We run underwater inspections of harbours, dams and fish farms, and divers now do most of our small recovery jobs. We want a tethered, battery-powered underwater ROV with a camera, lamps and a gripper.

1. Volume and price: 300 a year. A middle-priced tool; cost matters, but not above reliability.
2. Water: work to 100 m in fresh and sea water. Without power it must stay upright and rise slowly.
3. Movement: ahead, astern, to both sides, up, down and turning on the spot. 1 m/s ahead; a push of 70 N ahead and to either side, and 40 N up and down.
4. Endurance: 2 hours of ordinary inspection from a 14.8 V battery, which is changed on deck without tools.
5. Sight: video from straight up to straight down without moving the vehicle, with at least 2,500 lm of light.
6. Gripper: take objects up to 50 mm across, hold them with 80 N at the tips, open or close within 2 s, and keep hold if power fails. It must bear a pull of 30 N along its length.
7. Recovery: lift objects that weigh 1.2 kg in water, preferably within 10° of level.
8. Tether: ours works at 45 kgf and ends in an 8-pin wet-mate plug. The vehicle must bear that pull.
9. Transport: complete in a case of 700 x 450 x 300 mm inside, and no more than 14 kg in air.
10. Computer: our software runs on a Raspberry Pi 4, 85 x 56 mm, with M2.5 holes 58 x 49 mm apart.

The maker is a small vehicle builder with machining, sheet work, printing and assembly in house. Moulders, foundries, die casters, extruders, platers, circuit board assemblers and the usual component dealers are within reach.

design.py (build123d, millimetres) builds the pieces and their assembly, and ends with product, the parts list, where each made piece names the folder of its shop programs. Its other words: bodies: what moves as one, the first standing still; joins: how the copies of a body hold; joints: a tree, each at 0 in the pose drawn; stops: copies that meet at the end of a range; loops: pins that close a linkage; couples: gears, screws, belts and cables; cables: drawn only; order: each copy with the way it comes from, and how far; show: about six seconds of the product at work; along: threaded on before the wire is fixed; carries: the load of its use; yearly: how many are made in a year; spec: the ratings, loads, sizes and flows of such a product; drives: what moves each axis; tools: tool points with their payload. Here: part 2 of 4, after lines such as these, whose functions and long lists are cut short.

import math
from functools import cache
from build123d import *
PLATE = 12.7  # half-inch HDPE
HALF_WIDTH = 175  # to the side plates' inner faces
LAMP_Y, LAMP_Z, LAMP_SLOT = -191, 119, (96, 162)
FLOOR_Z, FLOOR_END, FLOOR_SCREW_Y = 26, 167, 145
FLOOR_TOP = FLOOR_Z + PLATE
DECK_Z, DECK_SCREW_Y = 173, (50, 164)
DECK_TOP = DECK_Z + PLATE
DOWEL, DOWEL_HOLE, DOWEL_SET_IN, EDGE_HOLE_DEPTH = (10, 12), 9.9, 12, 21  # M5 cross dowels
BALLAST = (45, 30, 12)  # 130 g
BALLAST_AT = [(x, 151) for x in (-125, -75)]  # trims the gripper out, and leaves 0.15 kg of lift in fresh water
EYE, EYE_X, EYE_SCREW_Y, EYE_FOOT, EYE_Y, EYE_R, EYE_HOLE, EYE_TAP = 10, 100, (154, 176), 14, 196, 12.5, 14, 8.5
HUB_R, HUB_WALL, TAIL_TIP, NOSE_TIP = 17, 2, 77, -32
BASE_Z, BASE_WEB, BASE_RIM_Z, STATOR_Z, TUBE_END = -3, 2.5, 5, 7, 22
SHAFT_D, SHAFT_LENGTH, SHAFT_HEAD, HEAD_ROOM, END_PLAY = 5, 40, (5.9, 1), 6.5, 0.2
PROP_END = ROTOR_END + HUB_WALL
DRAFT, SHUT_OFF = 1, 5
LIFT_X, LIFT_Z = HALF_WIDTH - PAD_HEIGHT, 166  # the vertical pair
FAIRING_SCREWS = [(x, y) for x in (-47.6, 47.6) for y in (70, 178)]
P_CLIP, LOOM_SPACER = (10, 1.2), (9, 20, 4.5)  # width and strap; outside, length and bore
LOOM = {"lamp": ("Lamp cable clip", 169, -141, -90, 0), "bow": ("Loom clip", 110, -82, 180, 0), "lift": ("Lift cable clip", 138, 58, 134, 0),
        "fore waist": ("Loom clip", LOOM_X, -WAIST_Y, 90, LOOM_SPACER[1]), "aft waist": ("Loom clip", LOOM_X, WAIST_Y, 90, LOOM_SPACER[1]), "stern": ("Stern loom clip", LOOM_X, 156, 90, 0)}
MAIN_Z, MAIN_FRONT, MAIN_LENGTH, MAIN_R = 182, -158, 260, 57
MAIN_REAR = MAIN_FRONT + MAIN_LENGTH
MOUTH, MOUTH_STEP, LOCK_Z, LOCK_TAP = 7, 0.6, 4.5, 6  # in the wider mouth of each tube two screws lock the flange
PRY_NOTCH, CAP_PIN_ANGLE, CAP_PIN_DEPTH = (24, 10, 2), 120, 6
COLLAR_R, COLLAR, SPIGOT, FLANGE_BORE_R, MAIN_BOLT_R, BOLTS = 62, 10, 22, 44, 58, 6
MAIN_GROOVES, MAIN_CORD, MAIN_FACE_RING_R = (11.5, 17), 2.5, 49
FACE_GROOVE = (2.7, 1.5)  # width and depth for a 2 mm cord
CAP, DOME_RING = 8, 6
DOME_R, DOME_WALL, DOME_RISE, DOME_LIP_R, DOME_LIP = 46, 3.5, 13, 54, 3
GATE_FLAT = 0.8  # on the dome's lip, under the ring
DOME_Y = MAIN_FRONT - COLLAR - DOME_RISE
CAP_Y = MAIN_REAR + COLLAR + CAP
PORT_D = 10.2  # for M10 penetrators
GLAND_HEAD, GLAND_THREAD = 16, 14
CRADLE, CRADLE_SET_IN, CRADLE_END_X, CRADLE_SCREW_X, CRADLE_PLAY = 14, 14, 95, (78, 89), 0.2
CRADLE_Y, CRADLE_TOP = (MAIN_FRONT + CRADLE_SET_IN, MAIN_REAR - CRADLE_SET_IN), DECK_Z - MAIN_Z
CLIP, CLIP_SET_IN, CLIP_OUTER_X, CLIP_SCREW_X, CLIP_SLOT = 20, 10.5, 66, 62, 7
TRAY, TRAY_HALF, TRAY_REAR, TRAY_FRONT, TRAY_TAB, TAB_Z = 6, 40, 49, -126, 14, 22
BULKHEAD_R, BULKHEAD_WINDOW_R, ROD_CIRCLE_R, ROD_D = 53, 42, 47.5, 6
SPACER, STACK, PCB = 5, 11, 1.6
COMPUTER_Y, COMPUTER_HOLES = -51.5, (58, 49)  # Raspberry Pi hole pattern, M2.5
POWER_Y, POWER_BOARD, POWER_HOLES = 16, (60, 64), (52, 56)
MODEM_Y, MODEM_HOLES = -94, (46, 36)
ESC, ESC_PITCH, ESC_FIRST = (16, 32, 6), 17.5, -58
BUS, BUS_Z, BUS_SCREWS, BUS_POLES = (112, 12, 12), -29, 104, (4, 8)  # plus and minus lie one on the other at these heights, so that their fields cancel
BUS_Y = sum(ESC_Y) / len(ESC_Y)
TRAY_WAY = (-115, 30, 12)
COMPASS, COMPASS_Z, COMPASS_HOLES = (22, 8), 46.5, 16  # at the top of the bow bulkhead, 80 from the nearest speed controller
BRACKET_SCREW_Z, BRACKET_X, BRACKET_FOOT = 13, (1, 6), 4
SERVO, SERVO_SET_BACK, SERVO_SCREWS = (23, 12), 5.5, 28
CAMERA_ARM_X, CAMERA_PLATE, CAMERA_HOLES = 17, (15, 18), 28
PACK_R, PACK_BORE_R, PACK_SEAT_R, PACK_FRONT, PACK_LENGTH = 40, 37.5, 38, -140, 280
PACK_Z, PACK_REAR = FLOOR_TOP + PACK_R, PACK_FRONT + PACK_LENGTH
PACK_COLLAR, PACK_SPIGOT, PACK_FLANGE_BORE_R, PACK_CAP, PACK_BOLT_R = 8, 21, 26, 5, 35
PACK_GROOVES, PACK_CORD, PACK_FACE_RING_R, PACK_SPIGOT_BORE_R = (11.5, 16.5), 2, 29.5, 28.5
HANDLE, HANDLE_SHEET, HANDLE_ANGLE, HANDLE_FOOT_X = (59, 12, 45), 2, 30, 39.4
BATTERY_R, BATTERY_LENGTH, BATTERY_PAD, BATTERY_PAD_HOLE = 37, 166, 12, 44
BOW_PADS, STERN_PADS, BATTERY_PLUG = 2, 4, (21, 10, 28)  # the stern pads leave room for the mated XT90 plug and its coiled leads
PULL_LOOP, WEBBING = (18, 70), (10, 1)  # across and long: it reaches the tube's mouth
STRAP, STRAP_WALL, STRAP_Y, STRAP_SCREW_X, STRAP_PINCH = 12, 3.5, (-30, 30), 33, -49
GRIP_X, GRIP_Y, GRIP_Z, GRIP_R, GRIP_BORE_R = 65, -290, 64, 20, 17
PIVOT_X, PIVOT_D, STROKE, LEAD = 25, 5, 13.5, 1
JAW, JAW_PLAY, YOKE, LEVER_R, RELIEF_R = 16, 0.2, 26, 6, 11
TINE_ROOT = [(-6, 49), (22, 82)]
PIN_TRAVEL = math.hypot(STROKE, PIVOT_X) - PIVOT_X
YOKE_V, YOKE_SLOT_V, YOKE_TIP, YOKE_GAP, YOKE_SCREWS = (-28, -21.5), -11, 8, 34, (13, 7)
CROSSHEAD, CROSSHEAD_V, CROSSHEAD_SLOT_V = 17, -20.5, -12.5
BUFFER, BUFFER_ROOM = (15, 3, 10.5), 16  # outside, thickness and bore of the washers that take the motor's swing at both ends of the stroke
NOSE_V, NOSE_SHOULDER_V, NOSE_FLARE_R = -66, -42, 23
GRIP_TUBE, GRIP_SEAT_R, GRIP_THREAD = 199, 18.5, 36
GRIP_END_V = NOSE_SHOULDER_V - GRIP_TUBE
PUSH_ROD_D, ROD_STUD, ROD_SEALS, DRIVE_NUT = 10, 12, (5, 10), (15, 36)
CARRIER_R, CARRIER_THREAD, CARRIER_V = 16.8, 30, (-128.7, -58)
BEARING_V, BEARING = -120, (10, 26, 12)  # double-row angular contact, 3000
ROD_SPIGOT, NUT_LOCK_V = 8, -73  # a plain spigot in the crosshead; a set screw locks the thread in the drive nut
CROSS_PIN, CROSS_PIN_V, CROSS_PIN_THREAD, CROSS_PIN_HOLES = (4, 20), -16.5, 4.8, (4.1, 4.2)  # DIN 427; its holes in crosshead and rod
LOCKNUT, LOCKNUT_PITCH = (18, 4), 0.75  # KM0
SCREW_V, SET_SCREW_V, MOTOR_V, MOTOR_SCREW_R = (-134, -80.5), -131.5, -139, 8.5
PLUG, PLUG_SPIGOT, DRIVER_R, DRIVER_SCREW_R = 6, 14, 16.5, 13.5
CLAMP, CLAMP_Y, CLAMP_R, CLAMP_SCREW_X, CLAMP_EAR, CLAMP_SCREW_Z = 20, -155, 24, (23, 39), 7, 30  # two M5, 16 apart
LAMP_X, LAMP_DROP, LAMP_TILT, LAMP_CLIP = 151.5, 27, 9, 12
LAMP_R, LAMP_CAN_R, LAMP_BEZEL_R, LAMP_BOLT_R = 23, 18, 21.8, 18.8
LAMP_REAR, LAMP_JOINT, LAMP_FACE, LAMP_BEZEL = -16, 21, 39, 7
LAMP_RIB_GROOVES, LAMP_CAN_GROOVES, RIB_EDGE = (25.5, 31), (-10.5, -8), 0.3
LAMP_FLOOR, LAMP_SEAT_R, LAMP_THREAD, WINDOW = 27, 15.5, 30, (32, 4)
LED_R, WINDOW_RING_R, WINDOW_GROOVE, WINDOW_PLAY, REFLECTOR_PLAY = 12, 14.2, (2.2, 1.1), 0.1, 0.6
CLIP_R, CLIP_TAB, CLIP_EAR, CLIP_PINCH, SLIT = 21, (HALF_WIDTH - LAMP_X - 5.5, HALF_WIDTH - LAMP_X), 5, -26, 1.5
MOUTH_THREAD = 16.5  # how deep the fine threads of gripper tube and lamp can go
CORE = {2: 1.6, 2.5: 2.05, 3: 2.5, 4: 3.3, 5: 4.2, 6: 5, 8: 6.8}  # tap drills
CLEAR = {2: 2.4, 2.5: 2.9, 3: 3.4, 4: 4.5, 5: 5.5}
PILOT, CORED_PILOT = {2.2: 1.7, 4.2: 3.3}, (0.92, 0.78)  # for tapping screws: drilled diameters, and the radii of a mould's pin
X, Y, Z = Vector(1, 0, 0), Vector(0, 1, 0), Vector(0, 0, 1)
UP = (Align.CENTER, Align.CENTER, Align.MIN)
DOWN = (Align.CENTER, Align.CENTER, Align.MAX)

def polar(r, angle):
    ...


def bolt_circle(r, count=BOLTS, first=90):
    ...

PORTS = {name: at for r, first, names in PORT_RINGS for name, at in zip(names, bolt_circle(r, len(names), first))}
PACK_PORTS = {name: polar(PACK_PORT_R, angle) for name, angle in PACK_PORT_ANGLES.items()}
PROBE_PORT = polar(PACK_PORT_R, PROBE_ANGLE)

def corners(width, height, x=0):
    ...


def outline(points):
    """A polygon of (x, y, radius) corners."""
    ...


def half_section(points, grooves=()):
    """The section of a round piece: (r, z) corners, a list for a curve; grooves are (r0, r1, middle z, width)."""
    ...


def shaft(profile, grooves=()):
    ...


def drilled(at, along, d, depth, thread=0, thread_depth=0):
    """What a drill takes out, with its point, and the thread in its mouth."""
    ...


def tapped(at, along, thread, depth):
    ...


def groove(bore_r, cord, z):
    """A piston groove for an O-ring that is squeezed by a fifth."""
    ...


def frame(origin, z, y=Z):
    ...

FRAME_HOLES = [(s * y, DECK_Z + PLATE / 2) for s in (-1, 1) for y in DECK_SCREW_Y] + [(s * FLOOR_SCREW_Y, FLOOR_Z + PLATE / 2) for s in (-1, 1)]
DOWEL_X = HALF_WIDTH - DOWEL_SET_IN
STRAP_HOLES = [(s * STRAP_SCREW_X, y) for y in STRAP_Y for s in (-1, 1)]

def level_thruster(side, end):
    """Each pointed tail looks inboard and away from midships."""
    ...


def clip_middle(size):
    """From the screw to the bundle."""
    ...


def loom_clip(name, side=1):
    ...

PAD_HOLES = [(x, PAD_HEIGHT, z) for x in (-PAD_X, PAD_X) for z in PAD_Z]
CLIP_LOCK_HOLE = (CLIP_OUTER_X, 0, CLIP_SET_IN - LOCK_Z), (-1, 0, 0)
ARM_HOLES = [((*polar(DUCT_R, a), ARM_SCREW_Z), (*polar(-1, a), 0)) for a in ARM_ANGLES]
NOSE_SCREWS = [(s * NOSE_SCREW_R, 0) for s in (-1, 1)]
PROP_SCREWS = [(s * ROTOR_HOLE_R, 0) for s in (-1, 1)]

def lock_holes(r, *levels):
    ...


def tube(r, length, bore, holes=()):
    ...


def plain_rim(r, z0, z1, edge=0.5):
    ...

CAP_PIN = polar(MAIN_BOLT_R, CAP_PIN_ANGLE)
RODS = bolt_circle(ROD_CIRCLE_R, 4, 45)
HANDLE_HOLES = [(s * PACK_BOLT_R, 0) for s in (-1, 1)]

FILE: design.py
def make_battery_handle():
    """A bail under two of the rear cap's screws, by which a hand draws the flange."""
    (span, width, height), t = HANDLE, HANDLE_SHEET
    outside = [(HANDLE_FOOT_X, t, 0), (span / 2, t, t), (span / 2, height, 2 * t)]
    within = [(span / 2 - t, height - t, t), (span / 2 - t, 0, 2 * t), (HANDLE_FOOT_X, 0, 0)]
    with BuildPart() as p:
        with BuildSketch(Plane.XZ):
            add(outline([*outside, *[(-x, z, r) for x, z, r in (within + outside)[::-1]], *within]))
        extrude(amount=width / 2, both=True)
        with Locations(HANDLE_HOLES):
            Hole(CLEAR[3] / 2)
    return p.part


def dome_arc(r):
    return [(r * math.sqrt(0.5), DOME_RISE + r * math.sqrt(0.5)), (0, DOME_RISE + r)]


DOME_ROOM = [(0, 0), (DOME_R - DOME_WALL + 0.25, 0), (DOME_R - DOME_WALL, DOME_RISE), dome_arc(DOME_R - DOME_WALL)]


def make_dome():
    """The gate's stub stands on a flat of the lip, clear of the ring and outside the seal."""
    with BuildPart() as p:
        revolve(half_section([(0, 0), (DOME_LIP_R, 0), (DOME_LIP_R - 0.1, DOME_LIP), (DOME_R + 0.2, DOME_LIP), (DOME_R, DOME_RISE), dome_arc(DOME_R)]), Axis.Z)
        revolve(half_section(DOME_ROOM), Axis.Z, mode=Mode.SUBTRACT)
        split(bisect_by=Plane((DOME_LIP_R - GATE_FLAT, 0, 0), z_dir=(1, 0, math.tan(math.radians(DRAFT)))), keep=Keep.BOTTOM)
    return p.part


DOME_RING_BORE = [(DOME_LIP_R + 0.5, 0), (DOME_LIP_R + 0.2, 0.3), (DOME_LIP_R + 0.2, DOME_LIP), (DOME_R + 0.8, DOME_LIP), (DOME_R + 0.8, DOME_RING)]


def make_dome_ring():
    with BuildPart() as p:
        revolve(half_section(plain_rim(COLLAR_R, 0, DOME_RING) + DOME_RING_BORE[::-1]), Axis.Z)
        with Locations(bolt_circle(MAIN_BOLT_R)):
            Hole(CLEAR[3] / 2)
    return p.part


def make_battery_pad():

    with BuildPart() as p:
        Cylinder(BATTERY_R, BATTERY_PAD, align=UP)
        Hole(BATTERY_PAD_HOLE / 2)
    return p.part


def make_battery():
    """Four by six 18650 cells in a sleeve. At its stern end are the mated plug and a loop of webbing, by which a finger draws it out."""
    with BuildPart() as p:
        Cylinder(BATTERY_R, BATTERY_LENGTH, align=UP)
        fillet(p.edges().filter_by(GeomType.CIRCLE), 3)
        with Locations((0, 0, BATTERY_LENGTH)):
            Box(*BATTERY_PLUG, align=UP)
        with BuildSketch(Plane.YZ):
            with Locations((0, BATTERY_LENGTH)):
                SlotOverall(2 * PULL_LOOP[1], PULL_LOOP[0], rotation=90)
                SlotOverall(2 * (PULL_LOOP[1] - WEBBING[1]), PULL_LOOP[0] - 2 * WEBBING[1], rotation=90, mode=Mode.SUBTRACT)
        extrude(amount=WEBBING[0] / 2, both=True)
    return p.part


def block(*size):
    with BuildPart() as p:
        Box(*size, align=UP)
    return p.part


def penetrator(bore=0, head=GLAND_HEAD, thread=GLAND_THREAD, cap_d=12):
    """An M10 bulkhead fitting with an O-ring groove under its head; z = 0 is the cap's outer face."""
    with BuildPart() as p:
        revolve(half_section([(bore / 2, -thread), (5, -thread), (5, 0), (8, 0), (8, 3), (cap_d / 2, 3), (cap_d / 2, head - 1), (cap_d / 2 - 1, head), (bore / 2, head)], [(5.3, 7.3, 0, 2.4)]), Axis.Z)
        with BuildSketch(Plane.XY.offset(3)):
            RegularPolygon(7, 6, major_radius=False)
            Circle(5, mode=Mode.SUBTRACT)
        extrude(amount=5)
    return p.part


# ================================================================ tray and camera
COMPUTER_SCREWS = corners(*COMPUTER_HOLES, COMPUTER_Y)
POWER_SCREWS = corners(*POWER_HOLES, POWER_Y)
MODEM_SCREWS = corners(*MODEM_HOLES, MODEM_Y)
BUS_HOLES = [(BUS_Y + s * BUS_SCREWS / 2, BUS_Z - 2) for s in (-1, 1)]
TRAY_TAPS = COMPUTER_SCREWS + POWER_SCREWS + MODEM_SCREWS + BUS_HOLES


def make_tray():
    with BuildPart() as p:
        with BuildSketch():
            with Locations(((TRAY_REAR + TRAY_FRONT) / 2, 0)):
                Rectangle(TRAY_REAR - TRAY_FRONT, 2 * TRAY_HALF)
                with GridLocations(0, 2 * TAB_Z + 8, 1, 2):
                    Rectangle(TRAY_REAR - TRAY_FRONT + 2 * TRAY - 1, TRAY_TAB)
            with Locations([(TRAY_FRONT, s * BRACKET_SCREW_Z) for s in (-1, 1)]):
                Circle(3, mode=Mode.SUBTRACT)
            with Locations(TRAY_WAY[:2]):
                Circle(TRAY_WAY[2] / 2, mode=Mode.SUBTRACT)
            with Locations(TRAY_TAPS):
                Circle(1.25, mode=Mode.SUBTRACT)
        extrude(amount=TRAY)
    return p.part


BRACKET_SCREWS = [(0, s * BRACKET_SCREW_Z) for s in (-1, 1)]
COMPASS_SCREWS = [(s * COMPASS_HOLES / 2, COMPASS_Z) for s in (-1, 1)]


def make_bulkhead():
    """The same disc stands at both ends of the tray."""
    with BuildPart() as p:
        with BuildSketch() as windows:
            Circle(BULKHEAD_WINDOW_R)
            Rectangle(14, 2 * BULKHEAD_R, mode=Mode.SUBTRACT)
            fillet(windows.vertices().filter_by(lambda v: abs(v.X) < 8), 3)
        with BuildSketch():
            Circle(BULKHEAD_R)
            add(windows.sketch, mode=Mode.SUBTRACT)
            with GridLocations(0, 2 * TAB_Z + 8, 1, 2):
                Rectangle(TRAY + 0.5, TRAY_TAB + 0.5, mode=Mode.SUBTRACT)
            with Locations(RODS):
                Circle(CLEAR[3] / 2, mode=Mode.SUBTRACT)
            with Locations(BRACKET_SCREWS):
                Circle(1.5, mode=Mode.SUBTRACT)
            with Locations(COMPASS_SCREWS):
                Circle(PILOT[2.2] / 2, mode=Mode.SUBTRACT)
        extrude(p.pending_faces[-1], TRAY)
    return p.part


ROD_LENGTH = TRAY_REAR - TRAY_FRONT


def make_tray_rod():
    with BuildPart() as p:
        Cylinder(ROD_D / 2, ROD_LENGTH, align=UP)
        add([tapped((0, 0, 0), Z, 3, 8), tapped((0, 0, ROD_LENGTH), -Z, 3, 8)], mode=Mode.SUBTRACT)
    return p.part


def standoff(thread, length, stud, second_stud=0):
    """A hexagon spacer with a stud below, and a tapped hole or a second stud above."""
    with BuildPart() as p:
        with BuildSketch():
            RegularPolygon(thread / 2 + 1.2, 6, major_radius=False)
        extrude(amount=length)
        Cylinder(thread / 2, stud, align=DOWN)
        with Locations((0, 0, length)):
            if second_stud:
                Cylinder(thread / 2, second_stud, align=UP)
            else:
                Cylinder(thread / 2, min(length - 0.5, 6), align=DOWN, mode=Mode.SUBTRACT)
    return p.part


def circuit(size, holes, parts=(), shift=0):
    """A board with its mounting holes; parts are (x, y, length, width, height)."""
    with BuildPart() as p:
        with BuildSketch():
            with Locations((shift, 0)):
                RectangleRounded(*size, 3)
            with Locations(corners(*holes)):
                Circle(1.35, mode=Mode.SUBTRACT)
        extrude(amount=PCB)
        for x, y, *box in parts:
            with Locations((x, y, PCB)):
                Box(*box, align=UP)
    return p.part


def make_computer():
    return circuit((85, 56), COMPUTER_HOLES, [(-44, 18, 21, 16, 13.5), (-46, 1, 17, 13, 16), (-46, -18, 17, 13, 16), (0, -24.5, 51, 5, STACK), (3, -4, 15, 15, 3), (-12, -4, 10, 14, 1.5), (12, 25, 24, 6, 3)], -10)


def make_flight_controller():
    return circuit((65, 56), COMPUTER_HOLES, [(0, 23, 44, 8, 7), (0, -21, 40, 6, 5), (-4, 0, 7, 7, 1.5), (9, 2, 4, 4, 1), (28, 0, 6, 24, 5), (-28, 0, 6, 16, 5)])


def make_modem():
    return circuit((54, 44), MODEM_HOLES, [(12, 6, 16, 16, 13), (-6, -2, 16, 24, 5), (-21, 0, 8, 16, 9)])


def make_power_board():
    return circuit(POWER_BOARD, POWER_HOLES)


def make_compass():
    with BuildPart() as p:
        Box(*COMPASS, PCB, align=UP)
        Box(8, 5, PCB + 3, align=UP)
        with GridLocations(COMPASS_HOLES, 0, 2, 1):
            Hole(CLEAR[2] / 2)
    return p.part


def make_bus_bar():
    with BuildPart() as p:
        Box(*BUS[:2], 3, align=UP)
        Box(BUS_SCREWS - 7, *BUS[1:], align=UP)
        with Locations((0, 0, BUS[2])), GridLocations(ESC_PITCH, 0, 6, 1):
            Cylinder(3, 3, align=DOWN, mode=Mode.SUBTRACT)
        with Locations([(s * BUS_SCREWS / 2, 2) for s in (-1, 1)]):
            Hole(CLEAR[2.5] / 2)
    return p.part


# The camera's pieces lie about the tilt axis, x, and look toward -y.
SERVO_HOLES = [SERVO_SET_BACK + s * SERVO_SCREWS / 2 for s in (-1, 1)]
BRACKET_BACK = TRAY_FRONT - TRAY - DOME_Y


def make_camera_bracket():
    with BuildPart() as p:
        with BuildSketch(Plane.YZ.offset(BRACKET_X[0])):
            add(outline([(-12.5, -8.5, 6), (BRACKET_BACK, -8.5, 0), (BRACKET_BACK, 8.5, 0), (-12.5, 8.5, 6)]))
            with Locations((SERVO_SET_BACK, 0)):
                Rectangle(SERVO[0] + 0.4, SERVO[1] + 0.4, mode=Mode.SUBTRACT)
            with Locations([(y, 0) for y in SERVO_HOLES]):
                Circle(PILOT[2.2] / 2, mode=Mode.SUBTRACT)
        extrude(amount=BRACKET_X[1] - BRACKET_X[0])
        with BuildSketch(Plane.XZ.offset(-BRACKET_BACK)):
            RectangleRounded(14, 2 * BRACKET_SCREW_Z + 9, 3)
            with Locations(BRACKET_SCREWS):
                Circle(CLEAR[3] / 2, mode=Mode.SUBTRACT)
        extrude(amount=BRACKET_FOOT)
        with BuildSketch():
            Polygon((-6, BRACKET_BACK - 1), (3, BRACKET_BACK - 24), (3, BRACKET_BACK - 1), align=None)
        extrude(amount=1.5, both=True)
    return p.part


def make_servo_case():
    with BuildPart() as p:
        with Locations((-2, SERVO_SET_BACK, 0)):
            Box(26, *SERVO)
        with Locations((BRACKET_X[1] + 1, SERVO_SET_BACK, 0)):
            Box(2, SERVO_SCREWS + 5, SERVO[1])
        with Locations(frame((11, 0, 0), X)):
            Cylinder(5.8, 3, align=UP)
            Hole(2.45, 5)
        with Locations([frame((0, y, 0), X) for y in SERVO_HOLES]):
            Hole(1.15)
    return p.part


def make_servo_output():
    with BuildPart() as p:
        with Locations(frame((7, 0, 0), X)):
            Cylinder(2.4, CAMERA_ARM_X + 2 - 7, align=UP)
        with Locations(frame((CAMERA_ARM_X + 2, 0, 0), -X)):
            Cylinder(1, 6, align=UP, mode=Mode.SUBTRACT)
        with Locations((CAMERA_ARM_X + 2, 0, 3)):
            Box(6, 6, 2, mode=Mode.SUBTRACT)
    return p.part


CAMERA_SCREWS = corners(CAMERA_HOLES, CAMERA_HOLES)


def make_camera_cradle():
    near, far = CAMERA_PLATE
    with BuildPart() as p:
        with BuildSketch(Plane.XZ.offset(near)):
            RectangleRounded(2 * CAMERA_ARM_X + 2, 34, 3)
            Rectangle(18, 18, mode=Mode.SUBTRACT)
        extrude(amount=far - near)
        with BuildSketch(Plane.XZ.offset(near)):
            with Locations(CAMERA_SCREWS):
                Circle(2.8)
        extrude(amount=far - near + 2)
        with Locations([frame((x, -far, z), Y) for x, z in CAMERA_SCREWS]):
            Hole(PILOT[2.2] / 2)
        with BuildSketch(Plane.YZ.offset(CAMERA_ARM_X - 1)):
            add(outline([(-far, -9, 0), (5.5, -5, 4.5), (5.5, 5, 4.5), (-far, 9, 0)]))
            Circle(1.2, mode=Mode.SUBTRACT)
        extrude(amount=5)
        with BuildSketch(Plane.YZ.offset(CAMERA_ARM_X - 1)):
            Circle(2.45)
            with Locations((0, 3.05)):
                Rectangle(6, 2, mode=Mode.SUBTRACT)
        extrude(amount=3, mode=Mode.SUBTRACT)
    return p.part


def make_camera():
    with BuildPart() as p:
        with BuildSketch():
            RectangleRounded(32, 32, 2)
            with Locations(CAMERA_SCREWS):
                Circle(1.2, mode=Mode.SUBTRACT)
        extrude(amount=PCB)
        Box(16, 16, 7, align=UP)
        Cylinder(7, 17, align=UP)
        with Locations((0, 0, 17)):
            Cone(2.5, 5.5, 1.5, align=DOWN, mode=Mode.SUBTRACT)
    return p.part


# ================================================================ gripper
def jaw_plan(side):
    """The jaw whose pivot is at x = side * PIVOT_X; its lever reaches across to the rod's pin."""
    def at(*points):
        return [(side * x, y) for x, y in points]

    with BuildSketch() as s:
        with BuildLine():
            ThreePointArc(*at((PIVOT_X, -7.5), (PIVOT_X + 5.3, -5.3), (PIVOT_X + 7.5, 0)))
            ThreePointArc(*at((PIVOT_X + 7.5, 0), (33, 26), (26, 51)))
            ThreePointArc(*at((26, 51), (11, 72), (-9, 87)))
            ThreePointArc(*at((-9, 87), (-12.5, 87.3), (-14, 84)))
            Line(*at((-14, 84), (1, 59)))
            ThreePointArc(*at((1, 59), (7.5, 35), (3.5, 11)))
            ThreePointArc(*at((3.5, 11), (1, 7.4), (-PIN_TRAVEL, LEVER_R)))
            ThreePointArc(*at((-PIN_TRAVEL, LEVER_R), (-PIN_TRAVEL - LEVER_R, 0), (-PIN_TRAVEL, -LEVER_R)))
            Line(*at((-PIN_TRAVEL, -LEVER_R), (PIVOT_X, -7.5)))
        make_face()
        add(outline([(side * x, y, r) for x, y, r in [(9.5, 13, 7), (29.5, 13, 8), (29.5, 32, 50), (21, 51, 50), (5, 66, 2.2), (12, 40, 60)]]), mode=Mode.SUBTRACT)
        with Locations((side * PIVOT_X, 0)):
            Circle(PIVOT_D / 2 + 0.05, mode=Mode.SUBTRACT)
        with Locations((-side * PIN_TRAVEL / 2, 0)):
            SlotCenterToCenter(PIN_TRAVEL + 0.4, PIVOT_D + 0.1, mode=Mode.SUBTRACT)
    return s.sketch


def tine_zone(side):
    """Where the tips pass through each other."""
    return outline([(side * x, y, 0) for x, y in [(-20, TINE_ROOT[0][1]), *TINE_ROOT, (TINE_ROOT[1][0], 95), (-20, 95)]])


TINE = JAW / 3


def make_fork_jaw():
    """Two tines; the lever is the lower half."""
    with BuildPart() as p:
        extrude(jaw_plan(1), JAW / 2, both=True)
        with Locations((0, 0, -JAW_PLAY / 2)):
            Cylinder(RELIEF_R, JAW, align=UP, mode=Mode.SUBTRACT)
        extrude(tine_zone(1), TINE / 2 + JAW_PLAY, both=True, mode=Mode.SUBTRACT)
    return p.part


def make_tine_jaw():
    """One tine; the lever is the upper half."""
    with BuildPart() as p:
        extrude(jaw_plan(-1), JAW / 2, both=True)
        with Locations((0, 0, JAW_PLAY / 2)):
            Cylinder(RELIEF_R, JAW, align=DOWN, mode=Mode.SUBTRACT)
        for s in (-1, 1):
            extrude(Pos(0, 0, s * TINE / 2) * tine_zone(-1), JAW, dir=s * Z, mode=Mode.SUBTRACT)
    return p.part


def yoke_plan():
    back, front = YOKE_V
    half = [(21, back, 0), (30, -18, 12), (33, -2, 20), (33, YOKE_TIP, 7.9), (YOKE_GAP / 2, YOKE_TIP, 7.9), (YOKE_GAP / 2, front, 0)]
    return outline(half + [(-x, y, r) for x, y, r in half[::-1]])


def pivot_hole(x):
    """Reamed through the upper cheek, tapped M4 in the lower one."""
    return drilled((x, 0, YOKE / 2), -Z, 4, YOKE + 1, PIVOT_D, YOKE / 2)


BUFFER_SEAT_V = CROSSHEAD_V - BUFFER[1]


def make_yoke():
    with BuildPart() as p:
        extrude(yoke_plan(), YOKE / 2, both=True)
        with Locations((0, YOKE_SLOT_V, 0)):
            Box(80, 30, JAW + 2 * JAW_PLAY, align=(Align.CENTER, Align.MIN, Align.CENTER), mode=Mode.SUBTRACT)
        add([pivot_hole(s * PIVOT_X) for s in (-1, 1)], mode=Mode.SUBTRACT)
        add([drilled((x, YOKE_V[0], z), Y, CLEAR[3], 9) for x, z in corners(*[2 * a for a in YOKE_SCREWS])], mode=Mode.SUBTRACT)
        add(drilled((0, YOKE_V[0], 0), Y, PUSH_ROD_D + 0.5, 9), mode=Mode.SUBTRACT)
        with Locations(frame((0, BUFFER_SEAT_V, 0), Y)):
            Cylinder(BUFFER_ROOM / 2, BUFFER[1], align=UP, mode=Mode.SUBTRACT)
    return p.part


def crosshead_plan():
    half = CROSSHEAD / 2
    return outline([(-half, CROSSHEAD_V, 1), (half, CROSSHEAD_V, 1), (half, half, half - 0.5), (-half, half, half - 0.5)])


CROSS_PIN_TIP = ROD_SPIGOT / 2 + CROSS_PIN_THREAD
CROSS_PIN_TAP = CROSS_PIN_TIP + 1.1


def make_crosshead():
    """The rod's plain spigot turns freely in it until the cross pin goes in from below."""
    with BuildPart() as p:
        extrude(crosshead_plan(), YOKE / 2, both=True)
        chamfer(p.edges().group_by(Axis.Z)[-1], 0.8)
        with Locations((0, CROSSHEAD_SLOT_V, 0)):
            Box(30, 30, JAW + 2 * JAW_PLAY, align=(Align.CENTER, Align.MIN, Align.CENTER), mode=Mode.SUBTRACT)
        add([pivot_hole(0), drilled((0, CROSSHEAD_V, 0), Y, ROD_SPIGOT, 9)], mode=Mode.SUBTRACT)
        add(drilled((0, CROSS_PIN_V, -YOKE / 2), Z, CROSS_PIN_HOLES[0], YOKE / 2), mode=Mode.SUBTRACT)
        add(drilled((0, CROSS_PIN_V, 0), Z, CORE[CROSS_PIN[0]], CROSS_PIN_TAP + 1.1, CROSS_PIN[0], CROSS_PIN_TAP), mode=Mode.SUBTRACT)
    return p.part


PIVOT_SHOULDER = YOKE / 2 + JAW / 2 + JAW_PLAY


def make_pivot_screw():
    with BuildPart() as p:
        revolve(half_section([(0, -YOKE), (2, -YOKE), (2, -PIVOT_SHOULDER), (2.48, -PIVOT_SHOULDER), (2.48, 0), (3.8, 0), (3.8, 1.2), (3, 2), (0, 2)]), Axis.Z)
        extrude(socket(2.5, 2), -1.5, mode=Mode.SUBTRACT)
    return p.part


def threaded_spigot(shoulder, seat_r, thread, length=14):
    """From its tip to the shoulder: a fine thread, then the land of an O-ring."""
    r = thread / 2
    return [(r - 0.7, shoulder - length), (r, shoulder - length + 0.7), (r, shoulder - 6.5), (seat_r - 0.05, shoulder - 6), (seat_r - 0.05, shoulder)]


def spigot_grooves(shoulder, seat_r, thread):
    return [groove(seat_r, 1.5, shoulder - 3), (thread / 2 - 0.8, thread / 2 + 1, shoulder - 7.5, 2)]


def threaded_mouth(seat_r, thread, bore_r):
    """From the end face inward: the O-ring's seat, the thread, its run-out."""
    r = thread / 2
    return [(seat_r + 0.4, 0), (seat_r, 1), (seat_r, 7), (r, 7), (r, MOUTH_THREAD), (r - 0.5, MOUTH_THREAD), (r - 0.5, MOUTH_THREAD + 2.5), (bore_r, MOUTH_THREAD + 2.5)]


GRIP_TUBE_BORE = threaded_mouth(GRIP_SEAT_R, GRIP_THREAD, GRIP_BORE_R)


def make_gripper_tube():
    return tube(GRIP_R, GRIP_TUBE, GRIP_TUBE_BORE)


NOSE_OUTSIDE = [(CARRIER_THREAD / 2 - 0.7, NOSE_V), (CARRIER_THREAD / 2, NOSE_V + 0.7), (CARRIER_THREAD / 2, CARRIER_V[1]), *threaded_spigot(NOSE_SHOULDER_V, GRIP_SEAT_R, GRIP_THREAD, 16),
                (GRIP_R, NOSE_SHOULDER_V), (GRIP_R, -38), (NOSE_FLARE_R, -30), (NOSE_FLARE_R, YOKE_V[0] - 1), (NOSE_FLARE_R - 1, YOKE_V[0])]
NOSE_FLOOR_V = NOSE_V + STROKE + BUFFER[1]
NOSE_BORE = [(BUFFER_ROOM / 2 + 0.5, NOSE_V), (BUFFER_ROOM / 2, NOSE_V + 0.5), (BUFFER_ROOM / 2, NOSE_FLOOR_V), (PUSH_ROD_D / 2 + 0.4, NOSE_FLOOR_V), (PUSH_ROD_D / 2, NOSE_FLOOR_V + 0.4), (PUSH_ROD_D / 2, YOKE_V[0])]
NOSE_GROOVES = [*spigot_grooves(NOSE_SHOULDER_V, GRIP_SEAT_R, GRIP_THREAD), (CARRIER_THREAD / 2 - 0.8, CARRIER_THREAD / 2 + 1, CARRIER_V[1] - 1, 2)]
ROD_SEAL_GROOVES = [(PUSH_ROD_D / 2 + 1.2, PUSH_ROD_D / 2 - 1, YOKE_V[0] - z, 2) for z in ROD_SEALS]
NOSE_TAPS = corners(*[2 * a for a in YOKE_SCREWS])


def make_gripper_nose():
    with BuildPart() as p:
        revolve(half_section(NOSE_OUTSIDE + NOSE_BORE[::-1], NOSE_GROOVES + ROD_SEAL_GROOVES), Axis.Z)
        add([tapped((x, y, YOKE_V[0]), -Z, 3, 7) for x, y in NOSE_TAPS], mode=Mode.SUBTRACT)
    return p.part


ROD_R, SPIGOT_R, ROD_TIP_V = PUSH_ROD_D / 2 - 0.03, ROD_SPIGOT / 2 - 0.02, CROSSHEAD_SLOT_V - 0.2
PUSH_ROD = [(3.2, NOSE_V - ROD_STUD), (4, NOSE_V - ROD_STUD + 0.8), (4, NOSE_V), (ROD_R, NOSE_V), (ROD_R, CROSSHEAD_V - 1), (ROD_R - 0.3, CROSSHEAD_V), (SPIGOT_R, CROSSHEAD_V), (SPIGOT_R, ROD_TIP_V - 0.4), (SPIGOT_R - 0.4, ROD_TIP_V)]
PUSH_ROD_GROOVES = [(3.1, 4.5, NOSE_V - 1, 2)]


def make_push_rod():
    """Runs in two O-rings in the nose; the crosshead between the jaws keeps it from turning, by the cross pin."""
    with BuildPart() as p:
        revolve(shaft(PUSH_ROD, PUSH_ROD_GROOVES), Axis.Z)
        add(drilled((0, -ROD_SPIGOT / 2, CROSS_PIN_V), Y, CROSS_PIN_HOLES[1], ROD_SPIGOT), mode=Mode.SUBTRACT)
    return p.part


NUT_REAR, NUT_ROOM = NOSE_V - DRIVE_NUT[1], DRIVE_NUT[1] - 9


def make_drive_nut():
    """Screwed on the rod and locked by a set screw; the M6 lead screw runs in its rear end, and locks itself."""
    with BuildPart() as p:
        revolve(shaft(plain_rim(DRIVE_NUT[0] / 2, NUT_REAR, NOSE_V)), Axis.Z)
        add([drilled((0, 0, NOSE_V), -Z, CORE[8], NUT_ROOM, 8, ROD_STUD + 2), drilled((0, 0, NUT_REAR), Z, 6, 12), drilled((0, DRIVE_NUT[0] / 2, NUT_LOCK_V), -Y, 3, 4.5)], mode=Mode.SUBTRACT)
    return p.part


BEARING_FRONT = BEARING_V + BEARING[2]
SCREW_NECK = BEARING_FRONT + LOCKNUT[1] + 0.5
LEAD_SCREW = [(6, SCREW_V[0]), (6.5, SCREW_V[0] + 0.5), (6.5, BEARING_V), (BEARING[0] / 2, BEARING_V), (BEARING[0] / 2, SCREW_NECK - 0.5), (BEARING[0] / 2 - 0.5, SCREW_NECK), (3, SCREW_NECK), (3, SCREW_V[1] - 0.7), (2.3, SCREW_V[1])]
LEAD_SCREW_GROOVES = [(4.4, 6, BEARING_FRONT, 1.6), (2.3, 3.5, SCREW_NECK + 1, 2)]


def make_lead_screw():
    """M6 x 1 at 500 rpm runs the stroke in 1.6 s; a locknut draws the bearing against its shoulder, and a set screw bears on the flat of the motor's shaft."""
    with BuildPart() as p:
        revolve(shaft(LEAD_SCREW, LEAD_SCREW_GROOVES), Axis.Z)
        add([drilled((0, 0, SCREW_V[0]), Z, 4, 10), drilled((0, 6.5, SET_SCREW_V), -Y, 3, 6)], mode=Mode.SUBTRACT)
    return p.part


CARRIER_BORE = [(CARRIER_THREAD / 2, CARRIER_V[0]), (CARRIER_THREAD / 2, BEARING_V - 2), (CARRIER_THREAD / 2 - 0.5, BEARING_V - 2), (CARRIER_THREAD / 2 - 0.5, BEARING_V - 0.3), (BEARING[1] / 2 + 0.4, BEARING_V - 0.3), (BEARING[1] / 2, BEARING_V + 0.1),
                (BEARING[1] / 2, BEARING_FRONT), (11.5, BEARING_FRONT), (11.5, BEARING_FRONT + 4), (CARRIER_THREAD / 2 - 0.5, BEARING_FRONT + 4), (CARRIER_THREAD / 2 - 0.5, NOSE_V - 1), (CARRIER_THREAD / 2, NOSE_V - 1), (CARRIER_THREAD / 2, CARRIER_V[1])]


def make_carrier():
    """Takes the screw's thrust and the motor's reversing torque to the nose; it is screwed on with primer and low-strength threadlocker."""
    with BuildPart() as p:
        revolve(half_section(plain_rim(CARRIER_R, *CARRIER_V, 0.4) + CARRIER_BORE[::-1]), Axis.Z)
    return p.part


MOUNT_SHOULDER = CARRIER_V[0] - 0.3
MOUNT_OUTSIDE = [(CARRIER_R - 0.4, MOTOR_V), (CARRIER_R, MOTOR_V + 0.4), (CARRIER_R, MOUNT_SHOULDER), (CARRIER_THREAD / 2, MOUNT_SHOULDER), (CARRIER_THREAD / 2, BEARING_V - 3.2), (CARRIER_THREAD / 2 - 0.7, BEARING_V - 2.5), (12.9, BEARING_V - 2.5), (12.9, BEARING_V)]
MOUNT_BORE = [(4, MOTOR_V), (4, MOTOR_V + 3), (11.6, MOTOR_V + 3), (11.6, BEARING_V)]
MOUNT_GROOVES = [(CARRIER_THREAD / 2 - 0.8, CARRIER_THREAD / 2 + 1, MOUNT_SHOULDER + 0.8, 1.6)]
MOTOR_SCREWS = [(s * MOTOR_SCREW_R, 0) for s in (-1, 1)]


def make_motor_mount():
    """Carries the gearmotor, and clamps the bearing's outer ring; it is screwed into the carrier with primer and low-strength threadlocker."""
    with BuildPart() as p:
        revolve(half_section(MOUNT_OUTSIDE + MOUNT_BORE[::-1], MOUNT_GROOVES), Axis.Z)
        add([drilled((x, y, MOTOR_V), Z, CLEAR[3], 4) for x, y in MOTOR_SCREWS], mode=Mode.SUBTRACT)
        add(drilled((0, CARRIER_R, SET_SCREW_V), -Y, 3.5, 7), mode=Mode.SUBTRACT)
    return p.part


GEARMOTOR = 70


def make_gearmotor():
    with BuildPart() as p:
        revolve(half_section([(0, -GEARMOTOR), (13, -GEARMOTOR), (13.8, -GEARMOTOR + 1), (13.8, -30), (14, -30), (14, 0), (3.97, 0), (3.97, 2), (2.02, 2), (2.02, -6), (0, -6)]), Axis.Z)
        with Locations(MOTOR_SCREWS):
            Cylinder(1.5, 5, align=DOWN, mode=Mode.SUBTRACT)
    return p.part


def make_gearmotor_shaft():
    with BuildPart() as p:
        with Locations((0, 0, -5.9)):
            Cylinder(1.99, 20, align=UP)
        with Locations((0, 2.5, 4)):
            Box(5, 2, 11, align=UP, mode=Mode.SUBTRACT)
    return p.part


PLUG_OUTSIDE = [*threaded_spigot(0, GRIP_SEAT_R, GRIP_THREAD, PLUG_SPIGOT), (GRIP_R, 0), (GRIP_R, PLUG - 1), (GRIP_R - 1, PLUG)]
PLUG_BORE = [(10.5, -PLUG_SPIGOT), (10.5, -2), (PORT_D / 2, -2), (PORT_D / 2, PLUG)]
PLUG_GROOVES = spigot_grooves(0, GRIP_SEAT_R, GRIP_THREAD)
DRIVER_SCREWS = [(s * DRIVER_SCREW_R, 0) for s in (-1, 1)]


def make_gripper_plug():
    with BuildPart() as p:
        revolve(half_section(PLUG_OUTSIDE + PLUG_BORE[::-1], PLUG_GROOVES), Axis.Z)
        add([tapped((x, y, -PLUG_SPIGOT), Z, 2, 5) for x, y in DRIVER_SCREWS], mode=Mode.SUBTRACT)
    return p.part


def make_gripper_board():
    """Reads 3.3 V servo pulses. Its bridge chops at 2.4 A, at the start too, which is 0.5 N m and 690 N on the rod; after 0.2 s at that limit it stops, and takes only the other direction. It rests 1 ms before it reverses."""
    with BuildPart() as p:
        Cylinder(DRIVER_R, PCB, align=UP)
        with Locations(DRIVER_SCREWS):
            Hole(1.1)
    return p.part


CLAMP_FOOT, CLAMP_TAP = FLOOR_TOP - GRIP_Z, 8.6


def clamp_plan():
    with BuildSketch() as s:
        Circle(CLAMP_R)
        add(outline([(-10, CLAMP_FOOT, 2), (CLAMP_SCREW_X[1] + 6, CLAMP_FOOT, 1), (CLAMP_SCREW_X[1] + 6, -11, 3), (0, -11, 0), (*polar(CLAMP_R, 225), 0)]))
        add(outline([(-CLAMP_EAR, 0, 0), (CLAMP_EAR, 0, 0), (CLAMP_EAR, CLAMP_SCREW_Z + 5, 2), (-CLAMP_EAR, CLAMP_SCREW_Z + 5, 2)]))
        fillet([v for v in s.vertices() if abs(math.hypot(v.X, v.Y) - CLAMP_R) < 0.01 and v.Y > -15 and abs(v.Y) > 1], 3.5)
        Circle(GRIP_R, mode=Mode.SUBTRACT)
    return s.sketch


def make_gripper_clamp():
    """A slit ring on a foot; its thumbscrew lets the gripper turn and slide."""
    with BuildPart() as p:
        extrude(clamp_plan(), CLAMP / 2, both=True)
        Box(SLIT, 40, CLAMP, align=(Align.CENTER, Align.MIN, Align.CENTER), mode=Mode.SUBTRACT)
        add([tapped((x, CLAMP_FOOT, 0), Y, 5, CLAMP_TAP) for x in CLAMP_SCREW_X], mode=Mode.SUBTRACT)
        add(drilled((CLAMP_EAR, CLAMP_SCREW_Z, 0), -X, 4, 2 * CLAMP_EAR, CLEAR[4], CLAMP_EAR), mode=Mode.SUBTRACT)
    return p.part


def thumbscrew(d, length, collar, head):
    """DIN 464; collar and head are (diameter, height of its top)."""
    with BuildPart() as p:
        revolve(shaft([(d / 2, -length), (d / 2, 0), (collar[0] / 2, 0), (collar[0] / 2, collar[1]), (head[0] / 2, collar[1]), (head[0] / 2, head[1])]), Axis.Z)
        with Locations((0, 0, collar[1])), PolarLocations(head[0] / 2 + 0.2, 12):
            Cylinder(0.8, head[1], align=UP, mode=Mode.SUBTRACT)
    return p.part


# ================================================================ lamps
LAMP_HEAD = [*threaded_spigot(LAMP_JOINT, LAMP_SEAT_R, LAMP_THREAD), (LAMP_R - 0.5, LAMP_JOINT), (LAMP_R, LAMP_JOINT + 0.5),
             (LAMP_R, LAMP_FACE - 3 - RIB_EDGE), (LAMP_R - RIB_EDGE, LAMP_FACE - 3), (LAMP_R - 1.7, LAMP_FACE - 3), (LAMP_R - 1.7, LAMP_FACE)]
LAMP_POCKET = [(LED_R + 0.25, LAMP_FACE), (LED_R + 0.25, LAMP_FLOOR)]
WINDOW_SEAT = (WINDOW_RING_R - WINDOW_GROOVE[0] / 2, WINDOW_RING_R + WINDOW_GROOVE[0] / 2, LAMP_FACE, 2 * WINDOW_GROOVE[1])

LAMP_HEAD_GROOVES = spigot_grooves(LAMP_JOINT, LAMP_SEAT_R, LAMP_THREAD)
LAMP_RIBS = [(LAMP_R - 2, LAMP_R + 1, z, 2) for z in LAMP_RIB_GROOVES]
LAMP_BOLTS = bolt_circle(LAMP_BOLT_R, 4, 45)
LAMP_WIRE = (0, 10.3)


def make_lamp_head():
    """The ribbed heat sink that carries the LED; the glass lies on the lands at both sides of its O-ring's groove."""
    with BuildPart() as p:
        revolve(half_section([(0, LAMP_HEAD[0][1]), *LAMP_HEAD, *LAMP_POCKET, (0, LAMP_FLOOR)], [*LAMP_HEAD_GROOVES, *LAMP_RIBS, WINDOW_SEAT]), Axis.Z)
        chamfer(p.edges().filter_by(GeomType.CIRCLE).group_by(SortBy.RADIUS)[-1].sort_by(Axis.Z)[1:-1], RIB_EDGE)
        add([tapped((x, y, LAMP_FACE), -Z, 2, 4) for x, y in LAMP_BOLTS], mode=Mode.SUBTRACT)
        with Locations(LAMP_WIRE):
            Hole(1.5)
    return p.part


LAMP_CAN = [(LAMP_CAN_R - 3, LAMP_REAR), (LAMP_CAN_R, LAMP_REAR + 3), (LAMP_CAN_R, LAMP_JOINT)]
LAMP_CAN_BORE = [*[(r, LAMP_JOINT - z) for r, z in threaded_mouth(LAMP_SEAT_R, LAMP_THREAD, 14)], (14, LAMP_REAR + 6), (4, LAMP_REAR + 6), (4, LAMP_REAR)]
LAMP_CAN_RIBS = [(LAMP_CAN_R - 0.8, LAMP_CAN_R + 1, z, 1) for z in LAMP_CAN_GROOVES]


def make_lamp_can():
    with BuildPart() as p:
        revolve(half_section(LAMP_CAN + LAMP_CAN_BORE, LAMP_CAN_RIBS), Axis.Z)
    return p.part


BEZEL_BORE = [(WINDOW[0] / 2 + 0.4, 0), (WINDOW[0] / 2 + 0.1, 0.3), (WINDOW[0] / 2 + 0.1, WINDOW[1] + WINDOW_PLAY), (13.5, WINDOW[1] + WINDOW_PLAY), (13.5, WINDOW[1] + 0.6), (15.8, LAMP_BEZEL)]


def make_lamp_bezel():
    with BuildPart() as p:
        revolve(half_section(plain_rim(LAMP_BEZEL_R, 0, LAMP_BEZEL) + BEZEL_BORE[::-1]), Axis.Z)
        with Locations(LAMP_BOLTS):
            Hole(1.1)
    return p.part


def lamp_clip_plan():
    inner, outer = CLIP_TAB
    with BuildSketch() as s:
        Circle(CLIP_R)
        add(outline([(inner, 0, 0), (*polar(CLIP_R, -30), 0), (outer, 0, 12), (outer, LAMP_DROP + 6, 1), (inner, LAMP_DROP + 6, 1)]))
        add(outline([(-CLIP_EAR, 0, 0), (CLIP_EAR, 0, 0), (CLIP_EAR, CLIP_PINCH - 4, 2), (-CLIP_EAR, CLIP_PINCH - 4, 2)]))
        fillet([v for v in s.vertices() if abs(math.hypot(v.X, v.Y) - CLIP_R) < 0.01 and min(abs(v.X - inner), abs(abs(v.X) - CLIP_EAR)) < 0.01], 2.4)
        Circle(LAMP_CAN_R, mode=Mode.SUBTRACT)
    return s.sketch


def make_lamp_clip():
    """A slit ring that hangs by its tab from a screw in the side plate's slot."""
    with BuildPart() as p:
        extrude(lamp_clip_plan(), LAMP_CLIP / 2, both=True)
        Box(SLIT, 40, LAMP_CLIP, align=(Align.CENTER, Align.MAX, Align.CENTER), mode=Mode.SUBTRACT)
        add(drilled((CLIP_TAB[1], LAMP_DROP, 0), -X, CLEAR[5], 6), mode=Mode.SUBTRACT)
        add(drilled((-CLIP_EAR, CLIP_PINCH, 0), X, 3, 2 * CLIP_EAR, CLEAR[3], CLIP_EAR), mode=Mode.SUBTRACT)
    return p.part


def disc(d, height, bore=0):
    with BuildPart() as p:
        Cylinder(d / 2, height, align=UP)
        if bore:
            Hole(bore / 2)
    return p.part


def make_led():
    with BuildPart() as p:
        Cylinder(LED_R, PCB, align=UP)
        Box(7, 7, PCB + 1.5, align=UP)
        with Locations(LAMP_WIRE):
            Hole(1.25)
    return p.part


def make_reflector():
    height = LAMP_FACE - LAMP_FLOOR - PCB - REFLECTOR_PLAY
    with BuildPart() as p:
        revolve(half_section([(5.2, 0), (6.5, 0), (LED_R + 0.1, height - 2), (LED_R + 0.1, height), (LED_R - 0.5, height)]), Axis.Z)
    return p.part


def make_lamp_gland():
    """The cable slides and turns in it until its cap is tightened, last of all; so the can goes on and off without twisting the lead."""
    with BuildPart() as p:
        revolve(shaft([(4, -6), (4, 0), (5, 0), (5, 7), (4, 8)]), Axis.Z)
        for z, height in ((0, 2.5), (3.5, 3)):
            extrude(socket(11, z), height)
        Hole(2.3)
    return p.part


# ================================================================ standard parts
def socket(across, z):
    with BuildSketch(Plane.XY.offset(z)) as s:
        RegularPolygon(across / 2, 6, major_radius=False)
    return s.sketch


def cap_screw(d, length):
    """ISO 4762"""
    head, key = {2: (3.8, 1.5), 2.5: (4.5, 2), 3: (5.5, 2.5), 4: (7, 3)}[d]
    with BuildPart() as p:
        revolve(shaft([(d / 2, -length), (d / 2, 0), (head / 2, 0), (head / 2, 0.9 * d), (head / 2 - 0.1 * d, d)]), Axis.Z)
        extrude(socket(key, d), -0.55 * d, mode=Mode.SUBTRACT)
    return p.part


def button_screw(d, length):
    """ISO 7380"""
    with BuildPart() as p:
        revolve(shaft([(d / 2, -length), (d / 2, 0), (0.95 * d, 0), (0.95 * d, 0.08 * d), (0.86 * d, 0.22 * d), (0.4 * d, 0.55 * d)]), Axis.Z)
        extrude(socket(0.6 * d, 0.55 * d), -0.35 * d, mode=Mode.SUBTRACT)
    return p.part


def tapping_screw(d, length):
    with BuildPart() as p:
        revolve(shaft([(0.1 * d, -length), (d / 2, 0.8 * d - length), (d / 2, 0), (0.95 * d, 0), (0.95 * d, 0.48 * d), (0.62 * d, 0.83 * d)]), Axis.Z)
    return p.part


def pin(d, length, align=UP):
    with BuildPart() as p:
        Cylinder(d / 2, length, align=align)
        chamfer(p.edges().filter_by(GeomType.CIRCLE), 0.1 * d)
    return p.part


def headless_screw(d, length, thread_length):
    """DIN 427"""
    with BuildPart() as p:
        revolve(shaft([(0.4 * d, -length), (d / 2, 0.1 * d - length), (d / 2, thread_length - length), (d / 2 - 0.01, thread_length - length), (d / 2 - 0.01, 0)]), Axis.Z)
        Box(d, 0.15 * d, 0.35 * d, align=DOWN, mode=Mode.SUBTRACT)
    return p.part


def make_cross_dowel():
    with BuildPart() as p:
        add(pin(*DOWEL, Align.CENTER))
        Cylinder(2.5, DOWEL[0], rotation=(0, 90, 0), mode=Mode.SUBTRACT)
        with Locations((0, 0, DOWEL[1] / 2)):
            Box(DOWEL[0], 1.2, 1.5, align=DOWN, mode=Mode.SUBTRACT)
    return p.part


def nut(d, across, height, collar=0):
    with BuildPart() as p:
        extrude(socket(across, 0), height)
        if collar:
            Cylinder(across / 2 - 0.3, height + collar, align=UP)
        Hole(d / 2)
    return p.part


def o_ring(bore, cord):
    """As it lies in its groove, stretched by 2% at most."""
    with BuildPart() as p:
        Torus((bore + cord) / 2, cord / 2)
    return p.part


def make_insert():
    with BuildPart() as p:
        Cylinder(2, 5, align=DOWN)
        Hole(1.5)
    return p.part


def make_locknut():
    """DIN 981; its narrow face bears on the inner ring."""
    r, height = LOCKNUT[0] / 2, LOCKNUT[1]
    with BuildPart() as p:
        revolve(half_section([(BEARING[0] / 2, 0), (6.75, 0), (r, 1.3), (r, height), (BEARING[0] / 2, height)]), Axis.Z)
        with PolarLocations(r, 4):
            Box(4, 3, height, align=UP, mode=Mode.SUBTRACT)
    return p.part


def p_clip(size):
    """A strap round a bundle that runs along y; its tab lies under z = 0, with the screw on the z axis."""
    (width, strap), middle = P_CLIP, clip_middle(size)
    with BuildPart() as p:
        with BuildSketch(Plane.XZ):
            with Locations((middle.X, middle.Z)):
                Circle(size / 2 + strap)
            Polygon((middle.X, 0), (middle.X, -2 * strap), (width / 2, -2 * strap), (width / 2, 0), align=None)
            with Locations((middle.X, middle.Z)):
                Circle(size / 2, mode=Mode.SUBTRACT)
        extrude(amount=width / 2, both=True)
        Hole(CLEAR[4] / 2)
    return p.part


# ================================================================ where everything stands
def seat(at, way):
    """A screw's place: its head lies toward way."""
    return Plane(Vector(at), z_dir=Vector(way)).location


def on(frames, *places):
    return [f * p for f in frames for p in places]


def flat(points, z, way=Z):
    return [seat((x, y, z), way) for x, y in points]


def lift_thruster(side):
    return frame((side * LIFT_X, 0, LIFT_Z), Z, side * X)


SIDES = (1, -1)  # port, starboard
OVER = Rot(180, 0, 0)
# The first three are right-handed. Bow and stern pair are of opposite hands, so their torques cancel going ahead, astern and sideways.
THRUSTER_NAMES = ["port bow", "starboard bow", "port lift", "port stern", "starboard stern", "starboard lift"]
THRUSTERS = [level_thruster(1, -1), level_thruster(-1, -1), lift_thruster(1), level_thruster(1, 1), level_thruster(-1, 1), lift_thruster(-1)]
QUARTERS = [(1, 1), (1, -1), (-1, 1), (-1, -1)]
PANELS = [Plane((a * LIFT_X, 0, DECK_Z + PLATE / 2), x_dir=a * X, z_dir=a * b * Z).location for a, b in QUARTERS]
FAIRINGS = [Pos(a * LIFT_X, 0, DECK_TOP) * Rot(0, 0, 90 - 90 * b) for a, b in QUARTERS]
FLOOR = Pos(0, 0, FLOOR_Z + PLATE / 2)
CRADLES = [frame((0, y, MAIN_Z), -Y) for y in CRADLE_Y]
STRAPS = [frame((0, y, PACK_Z), -Y) for y in STRAP_Y]
BOW, STERN = frame((0, MAIN_FRONT, MAIN_Z), -Y), frame((0, MAIN_REAR, MAIN_Z), Y)
CLIPS = on([BOW, STERN], Pos(0, 0, -CLIP_SET_IN), Pos(0, 0, -CLIP_SET_IN) * Rot(0, 0, 180))
EYES = [frame((s * EYE_X, 0, DECK_Z), X) for s in SIDES]
PACK_BOW, PACK_STERN = frame((0, PACK_FRONT, PACK_Z), -Y), frame((0, PACK_REAR, PACK_Z), Y)
PACK_LOCK_SEATS = [seat(at, -Vector(way)) for at, way in lock_holes(PACK_R, -LOCK_Z)]
BAIL = PACK_STERN * Pos(0, 0, PACK_COLLAR + PACK_CAP) * Rot(0, 0, -HANDLE_ANGLE)
BATTERY_END = -PACK_SPIGOT - STERN_PADS * BATTERY_PAD
GRIP = frame((GRIP_X, GRIP_Y, GRIP_Z), -Y)
JAWS = Pos(GRIP_X, GRIP_Y, GRIP_Z) * Rot(0, 0, 180)
GRIP_END = GRIP * Pos(0, 0, GRIP_END_V) * Rot(0, 180, 0)
DRIVER = GRIP_END * Pos(0, 0, -PLUG_SPIGOT) * OVER
GRIP_CLAMP = frame((GRIP_X, CLAMP_Y, GRIP_Z), -Y)
LAMPS = [Pos(s * LAMP_X, LAMP_Y, LAMP_Z) * Rot(LAMP_TILT, 0, 0) * frame((0, 0, -LAMP_DROP), -Y) for s in SIDES]
LAMP_CLIPS = [LAMPS[0], LAMPS[1] * Rot(0, 180, 0)]
TRAY_PORT, TRAY_STARBOARD = frame((TRAY / 2, 0, MAIN_Z), X), frame((-TRAY / 2, 0, MAIN_Z), -X) * Rot(0, 0, 180)
CAMERA = Pos(0, DOME_Y, MAIN_Z)
LENS = CAMERA * frame((0, -CAMERA_PLATE[1] - 2, 0), -Y)
TRAY_REAR_FACE, TRAY_FRONT_FACE = frame((0, TRAY_REAR + TRAY, MAIN_Z), Y), frame((0, TRAY_FRONT - TRAY, MAIN_Z), -Y)
PORT_AT = {name: frame((x, CAP_Y, MAIN_Z + z), Y) for name, (x, z) in PORTS.items()}
PORT_AT |= {f"pack {name}": PACK_STERN * Pos(-x, z, PACK_COLLAR + PACK_CAP) for name, (x, z) in PACK_PORTS.items()}
PORT_AT["plug"] = GRIP_END * Pos(0, 0, PLUG)
PROBE_GLANDS = [frame((0, CAP_Y, MAIN_Z), Y), PACK_STERN * Pos(-PROBE_PORT[0], PROBE_PORT[1], PACK_COLLAR + PACK_CAP)]
FITTINGS = {"Thruster penetrator": [f"thruster {k}" for k in range(1, 7)], "Small penetrator": ["lamp 1", "lamp 2", "gripper", "plug"], "Power penetrator": ["plus", "minus", "pack plus", "pack minus"],
            "Vent": ["vent"], "Relief valve": ["pack vent"], "Depth sensor": ["depth"], "Stop switch": ["switch"], "Tether socket": ["tether"]}
PORT_WALL = {name: PACK_CAP if "pack" in name else CAP for name in PORT_AT}
LOOM_CLIPS = [(piece, drop, loom_clip(name, s)) for name, (piece, *_, drop) in LOOM.items() for s in SIDES]
LOOM_SCREW = Pos(0, 0, -2 * P_CLIP[1]) * OVER
BOARD_SCREWS = on([TRAY_PORT], *flat(COMPUTER_SCREWS + POWER_SCREWS, 0)) + on([TRAY_STARBOARD], *flat(MODEM_SCREWS, 0))

PLACES = {
    "Side plate": [Plane.YZ.offset(x).location for x in (HALF_WIDTH, -HALF_WIDTH - PLATE)],
    "Bottom plate": [FLOOR],
    "Centre panel": PANELS,
    "Frame screw": [seat((s * (HALF_WIDTH + PLATE), y, z), s * X) for s in SIDES for y, z in FRAME_HOLES],
    "Frame nut": [Pos(s * DOWEL_X, y, z) for s in SIDES for y, z in FRAME_HOLES],
    "Tether eye": EYES,
    "Eye screw": flat([(s * EYE_X, y) for s in SIDES for y in EYE_SCREW_Y], DECK_TOP),
    "Cradle": CRADLES,
    "Cradle screw": flat([(s * x, y) for y in CRADLE_Y for s in SIDES for x in CRADLE_SCREW_X], DECK_TOP),
    "Tube clip": CLIPS,
    "Clip screw": flat([(s * CLIP_SCREW_X, y) for y in CRADLE_Y for s in SIDES], MAIN_Z - CRADLE_TOP),
    "Flange screw": on(CLIPS, seat(CLIP_LOCK_HOLE[0], X)),
    "Battery strap": STRAPS,
    "Strap screw": flat(STRAP_HOLES, FLOOR_Z, -Z),
    "Ballast": flat(BALLAST_AT, FLOOR_Z),
    "Ballast screw": flat(BALLAST_AT, FLOOR_Z - BALLAST[2], -Z),
    "Fairing": FAIRINGS,
    "Float": FAIRINGS,
    "Fairing screw": on(FAIRINGS, *flat(FAIRING_SCREWS, -PLATE, -Z)),
    "Duct": THRUSTERS,
    "Motor base": THRUSTERS,
    "Nose cone": THRUSTERS,
    "Right propeller": THRUSTERS[:3],
    "Left propeller": THRUSTERS[3:],
    "Stator": THRUSTERS,
    "Magnet ring": THRUSTERS,
    "Rotor hub": THRUSTERS,
    "Rotor shaft": THRUSTERS,
    "Sleeve bearing": on(THRUSTERS, Pos(0, 0, BASE_Z) * OVER, Pos(0, 0, TUBE_END)),
    "Shaft collar": on(THRUSTERS, Pos(0, 0, BASE_Z - 4 - END_PLAY)),
    "Collar screw": on(THRUSTERS, seat((0, -SHAFT_D / 2 - 3, BASE_Z - 4 - END_PLAY), -Y)),
    "Propeller screw": on(THRUSTERS, *flat(PROP_SCREWS, PROP_END)),
    "Nose screw": on(THRUSTERS, *flat(NOSE_SCREWS, BASE_Z - HUB_WALL, -Z)),
    "Arm screw": on(THRUSTERS, *[seat(Vector(at) + Vector(way) * 0.03, -Vector(way)) for at, way in ARM_HOLES]),
    "Pad insert": on(THRUSTERS, *[seat(h, Y) for h in PAD_HOLES]),
    "Pad screw": on(THRUSTERS, *[seat(Vector(h) + Y * PLATE, Y) for h in PAD_HOLES]),
    "Main tube": [frame((0, MAIN_FRONT, MAIN_Z), Y)],
    "Main flange": [BOW, STERN],
    "Main seal": on([BOW, STERN], *[Pos(0, 0, -z) for z in MAIN_GROOVES]),
    "Main face seal": on([BOW, STERN], Pos(0, 0, COLLAR - FACE_GROOVE[1] + 1)),
    "Dome": on([BOW], Pos(0, 0, COLLAR)),
    "Dome ring": on([BOW], Pos(0, 0, COLLAR)),
    "Dome screw": on([BOW], *flat(bolt_circle(MAIN_BOLT_R), COLLAR + DOME_RING)),
    "Port cap": on([STERN], Pos(0, 0, COLLAR)),
    "Cap pin": on([STERN], Pos(*CAP_PIN, COLLAR - CAP_PIN_DEPTH)),
    "Port cap screw": on([STERN], *flat(bolt_circle(MAIN_BOLT_R), COLLAR + CAP)),
    **{name: [PORT_AT[p] for p in ports] for name, ports in FITTINGS.items()},
    "Port seal": on(PORT_AT.values(), Pos(0, 0, 0.45)),
    "Port nut": [at * Pos(0, 0, -PORT_WALL[name]) * OVER for name, at in PORT_AT.items()],
    "Battery tube": [frame((0, PACK_FRONT, PACK_Z), Y)],
    "Battery flange": [PACK_BOW, PACK_STERN],
    "Battery seal": on([PACK_BOW, PACK_STERN], *[Pos(0, 0, -z) for z in PACK_GROOVES]),
    "Battery face seal": on([PACK_BOW, PACK_STERN], Pos(0, 0, PACK_COLLAR - FACE_GROOVE[1] + 1)),
    "Battery front cap": on([PACK_BOW], Pos(0, 0, PACK_COLLAR)),
    "Battery rear cap": on([PACK_STERN], Pos(0, 0, PACK_COLLAR)),
    "Battery cap screw": on([PACK_BOW], *flat(bolt_circle(PACK_BOLT_R), PACK_COLLAR + PACK_CAP)) + on([BAIL], *flat([at for at in bolt_circle(PACK_BOLT_R, first=0) if abs(at[1]) > 1], 0)),
    "Battery handle": [BAIL],
    "Handle screw": on([BAIL], *flat(HANDLE_HOLES, HANDLE_SHEET)),
    "Battery lock screw": on([PACK_BOW], *PACK_LOCK_SEATS),
    "Battery thumbscrew": on([PACK_STERN], *PACK_LOCK_SEATS),
    "Battery pad": [end * Pos(0, 0, -PACK_SPIGOT - k * BATTERY_PAD) for end, pads in ((PACK_BOW, range(1, BOW_PADS + 1)), (PACK_STERN, range(STERN_PADS, 0, -1))) for k in pads],
    "Battery": on([PACK_STERN], Pos(0, 0, BATTERY_END - BATTERY_LENGTH)),
    "Tray": on([TRAY_PORT], Pos(0, 0, -TRAY)),
    "Bulkhead": on([TRAY_REAR_FACE, TRAY_FRONT_FACE], Pos(0, 0, -TRAY)),
    "Tray post": on([TRAY_REAR_FACE], *flat(RODS, 0)),
    "Tray rod": on([TRAY_REAR_FACE], *flat(RODS, -TRAY, -Z)),
    "Rod screw": on([TRAY_FRONT_FACE], *flat(RODS, 0)),
    "Board spacer": BOARD_SCREWS,
    "Stack spacer": on(BOARD_SCREWS[:4], Pos(0, 0, SPACER + PCB)),
    "Board screw": on(BOARD_SCREWS[:4], Pos(0, 0, SPACER + STACK + 2 * PCB)) + on(BOARD_SCREWS[4:], Pos(0, 0, SPACER + PCB)),
    "Computer": on([TRAY_PORT], Pos(COMPUTER_Y, 0, SPACER)),
    "Flight controller": on([TRAY_PORT], Pos(COMPUTER_Y, 0, SPACER + PCB + STACK)),
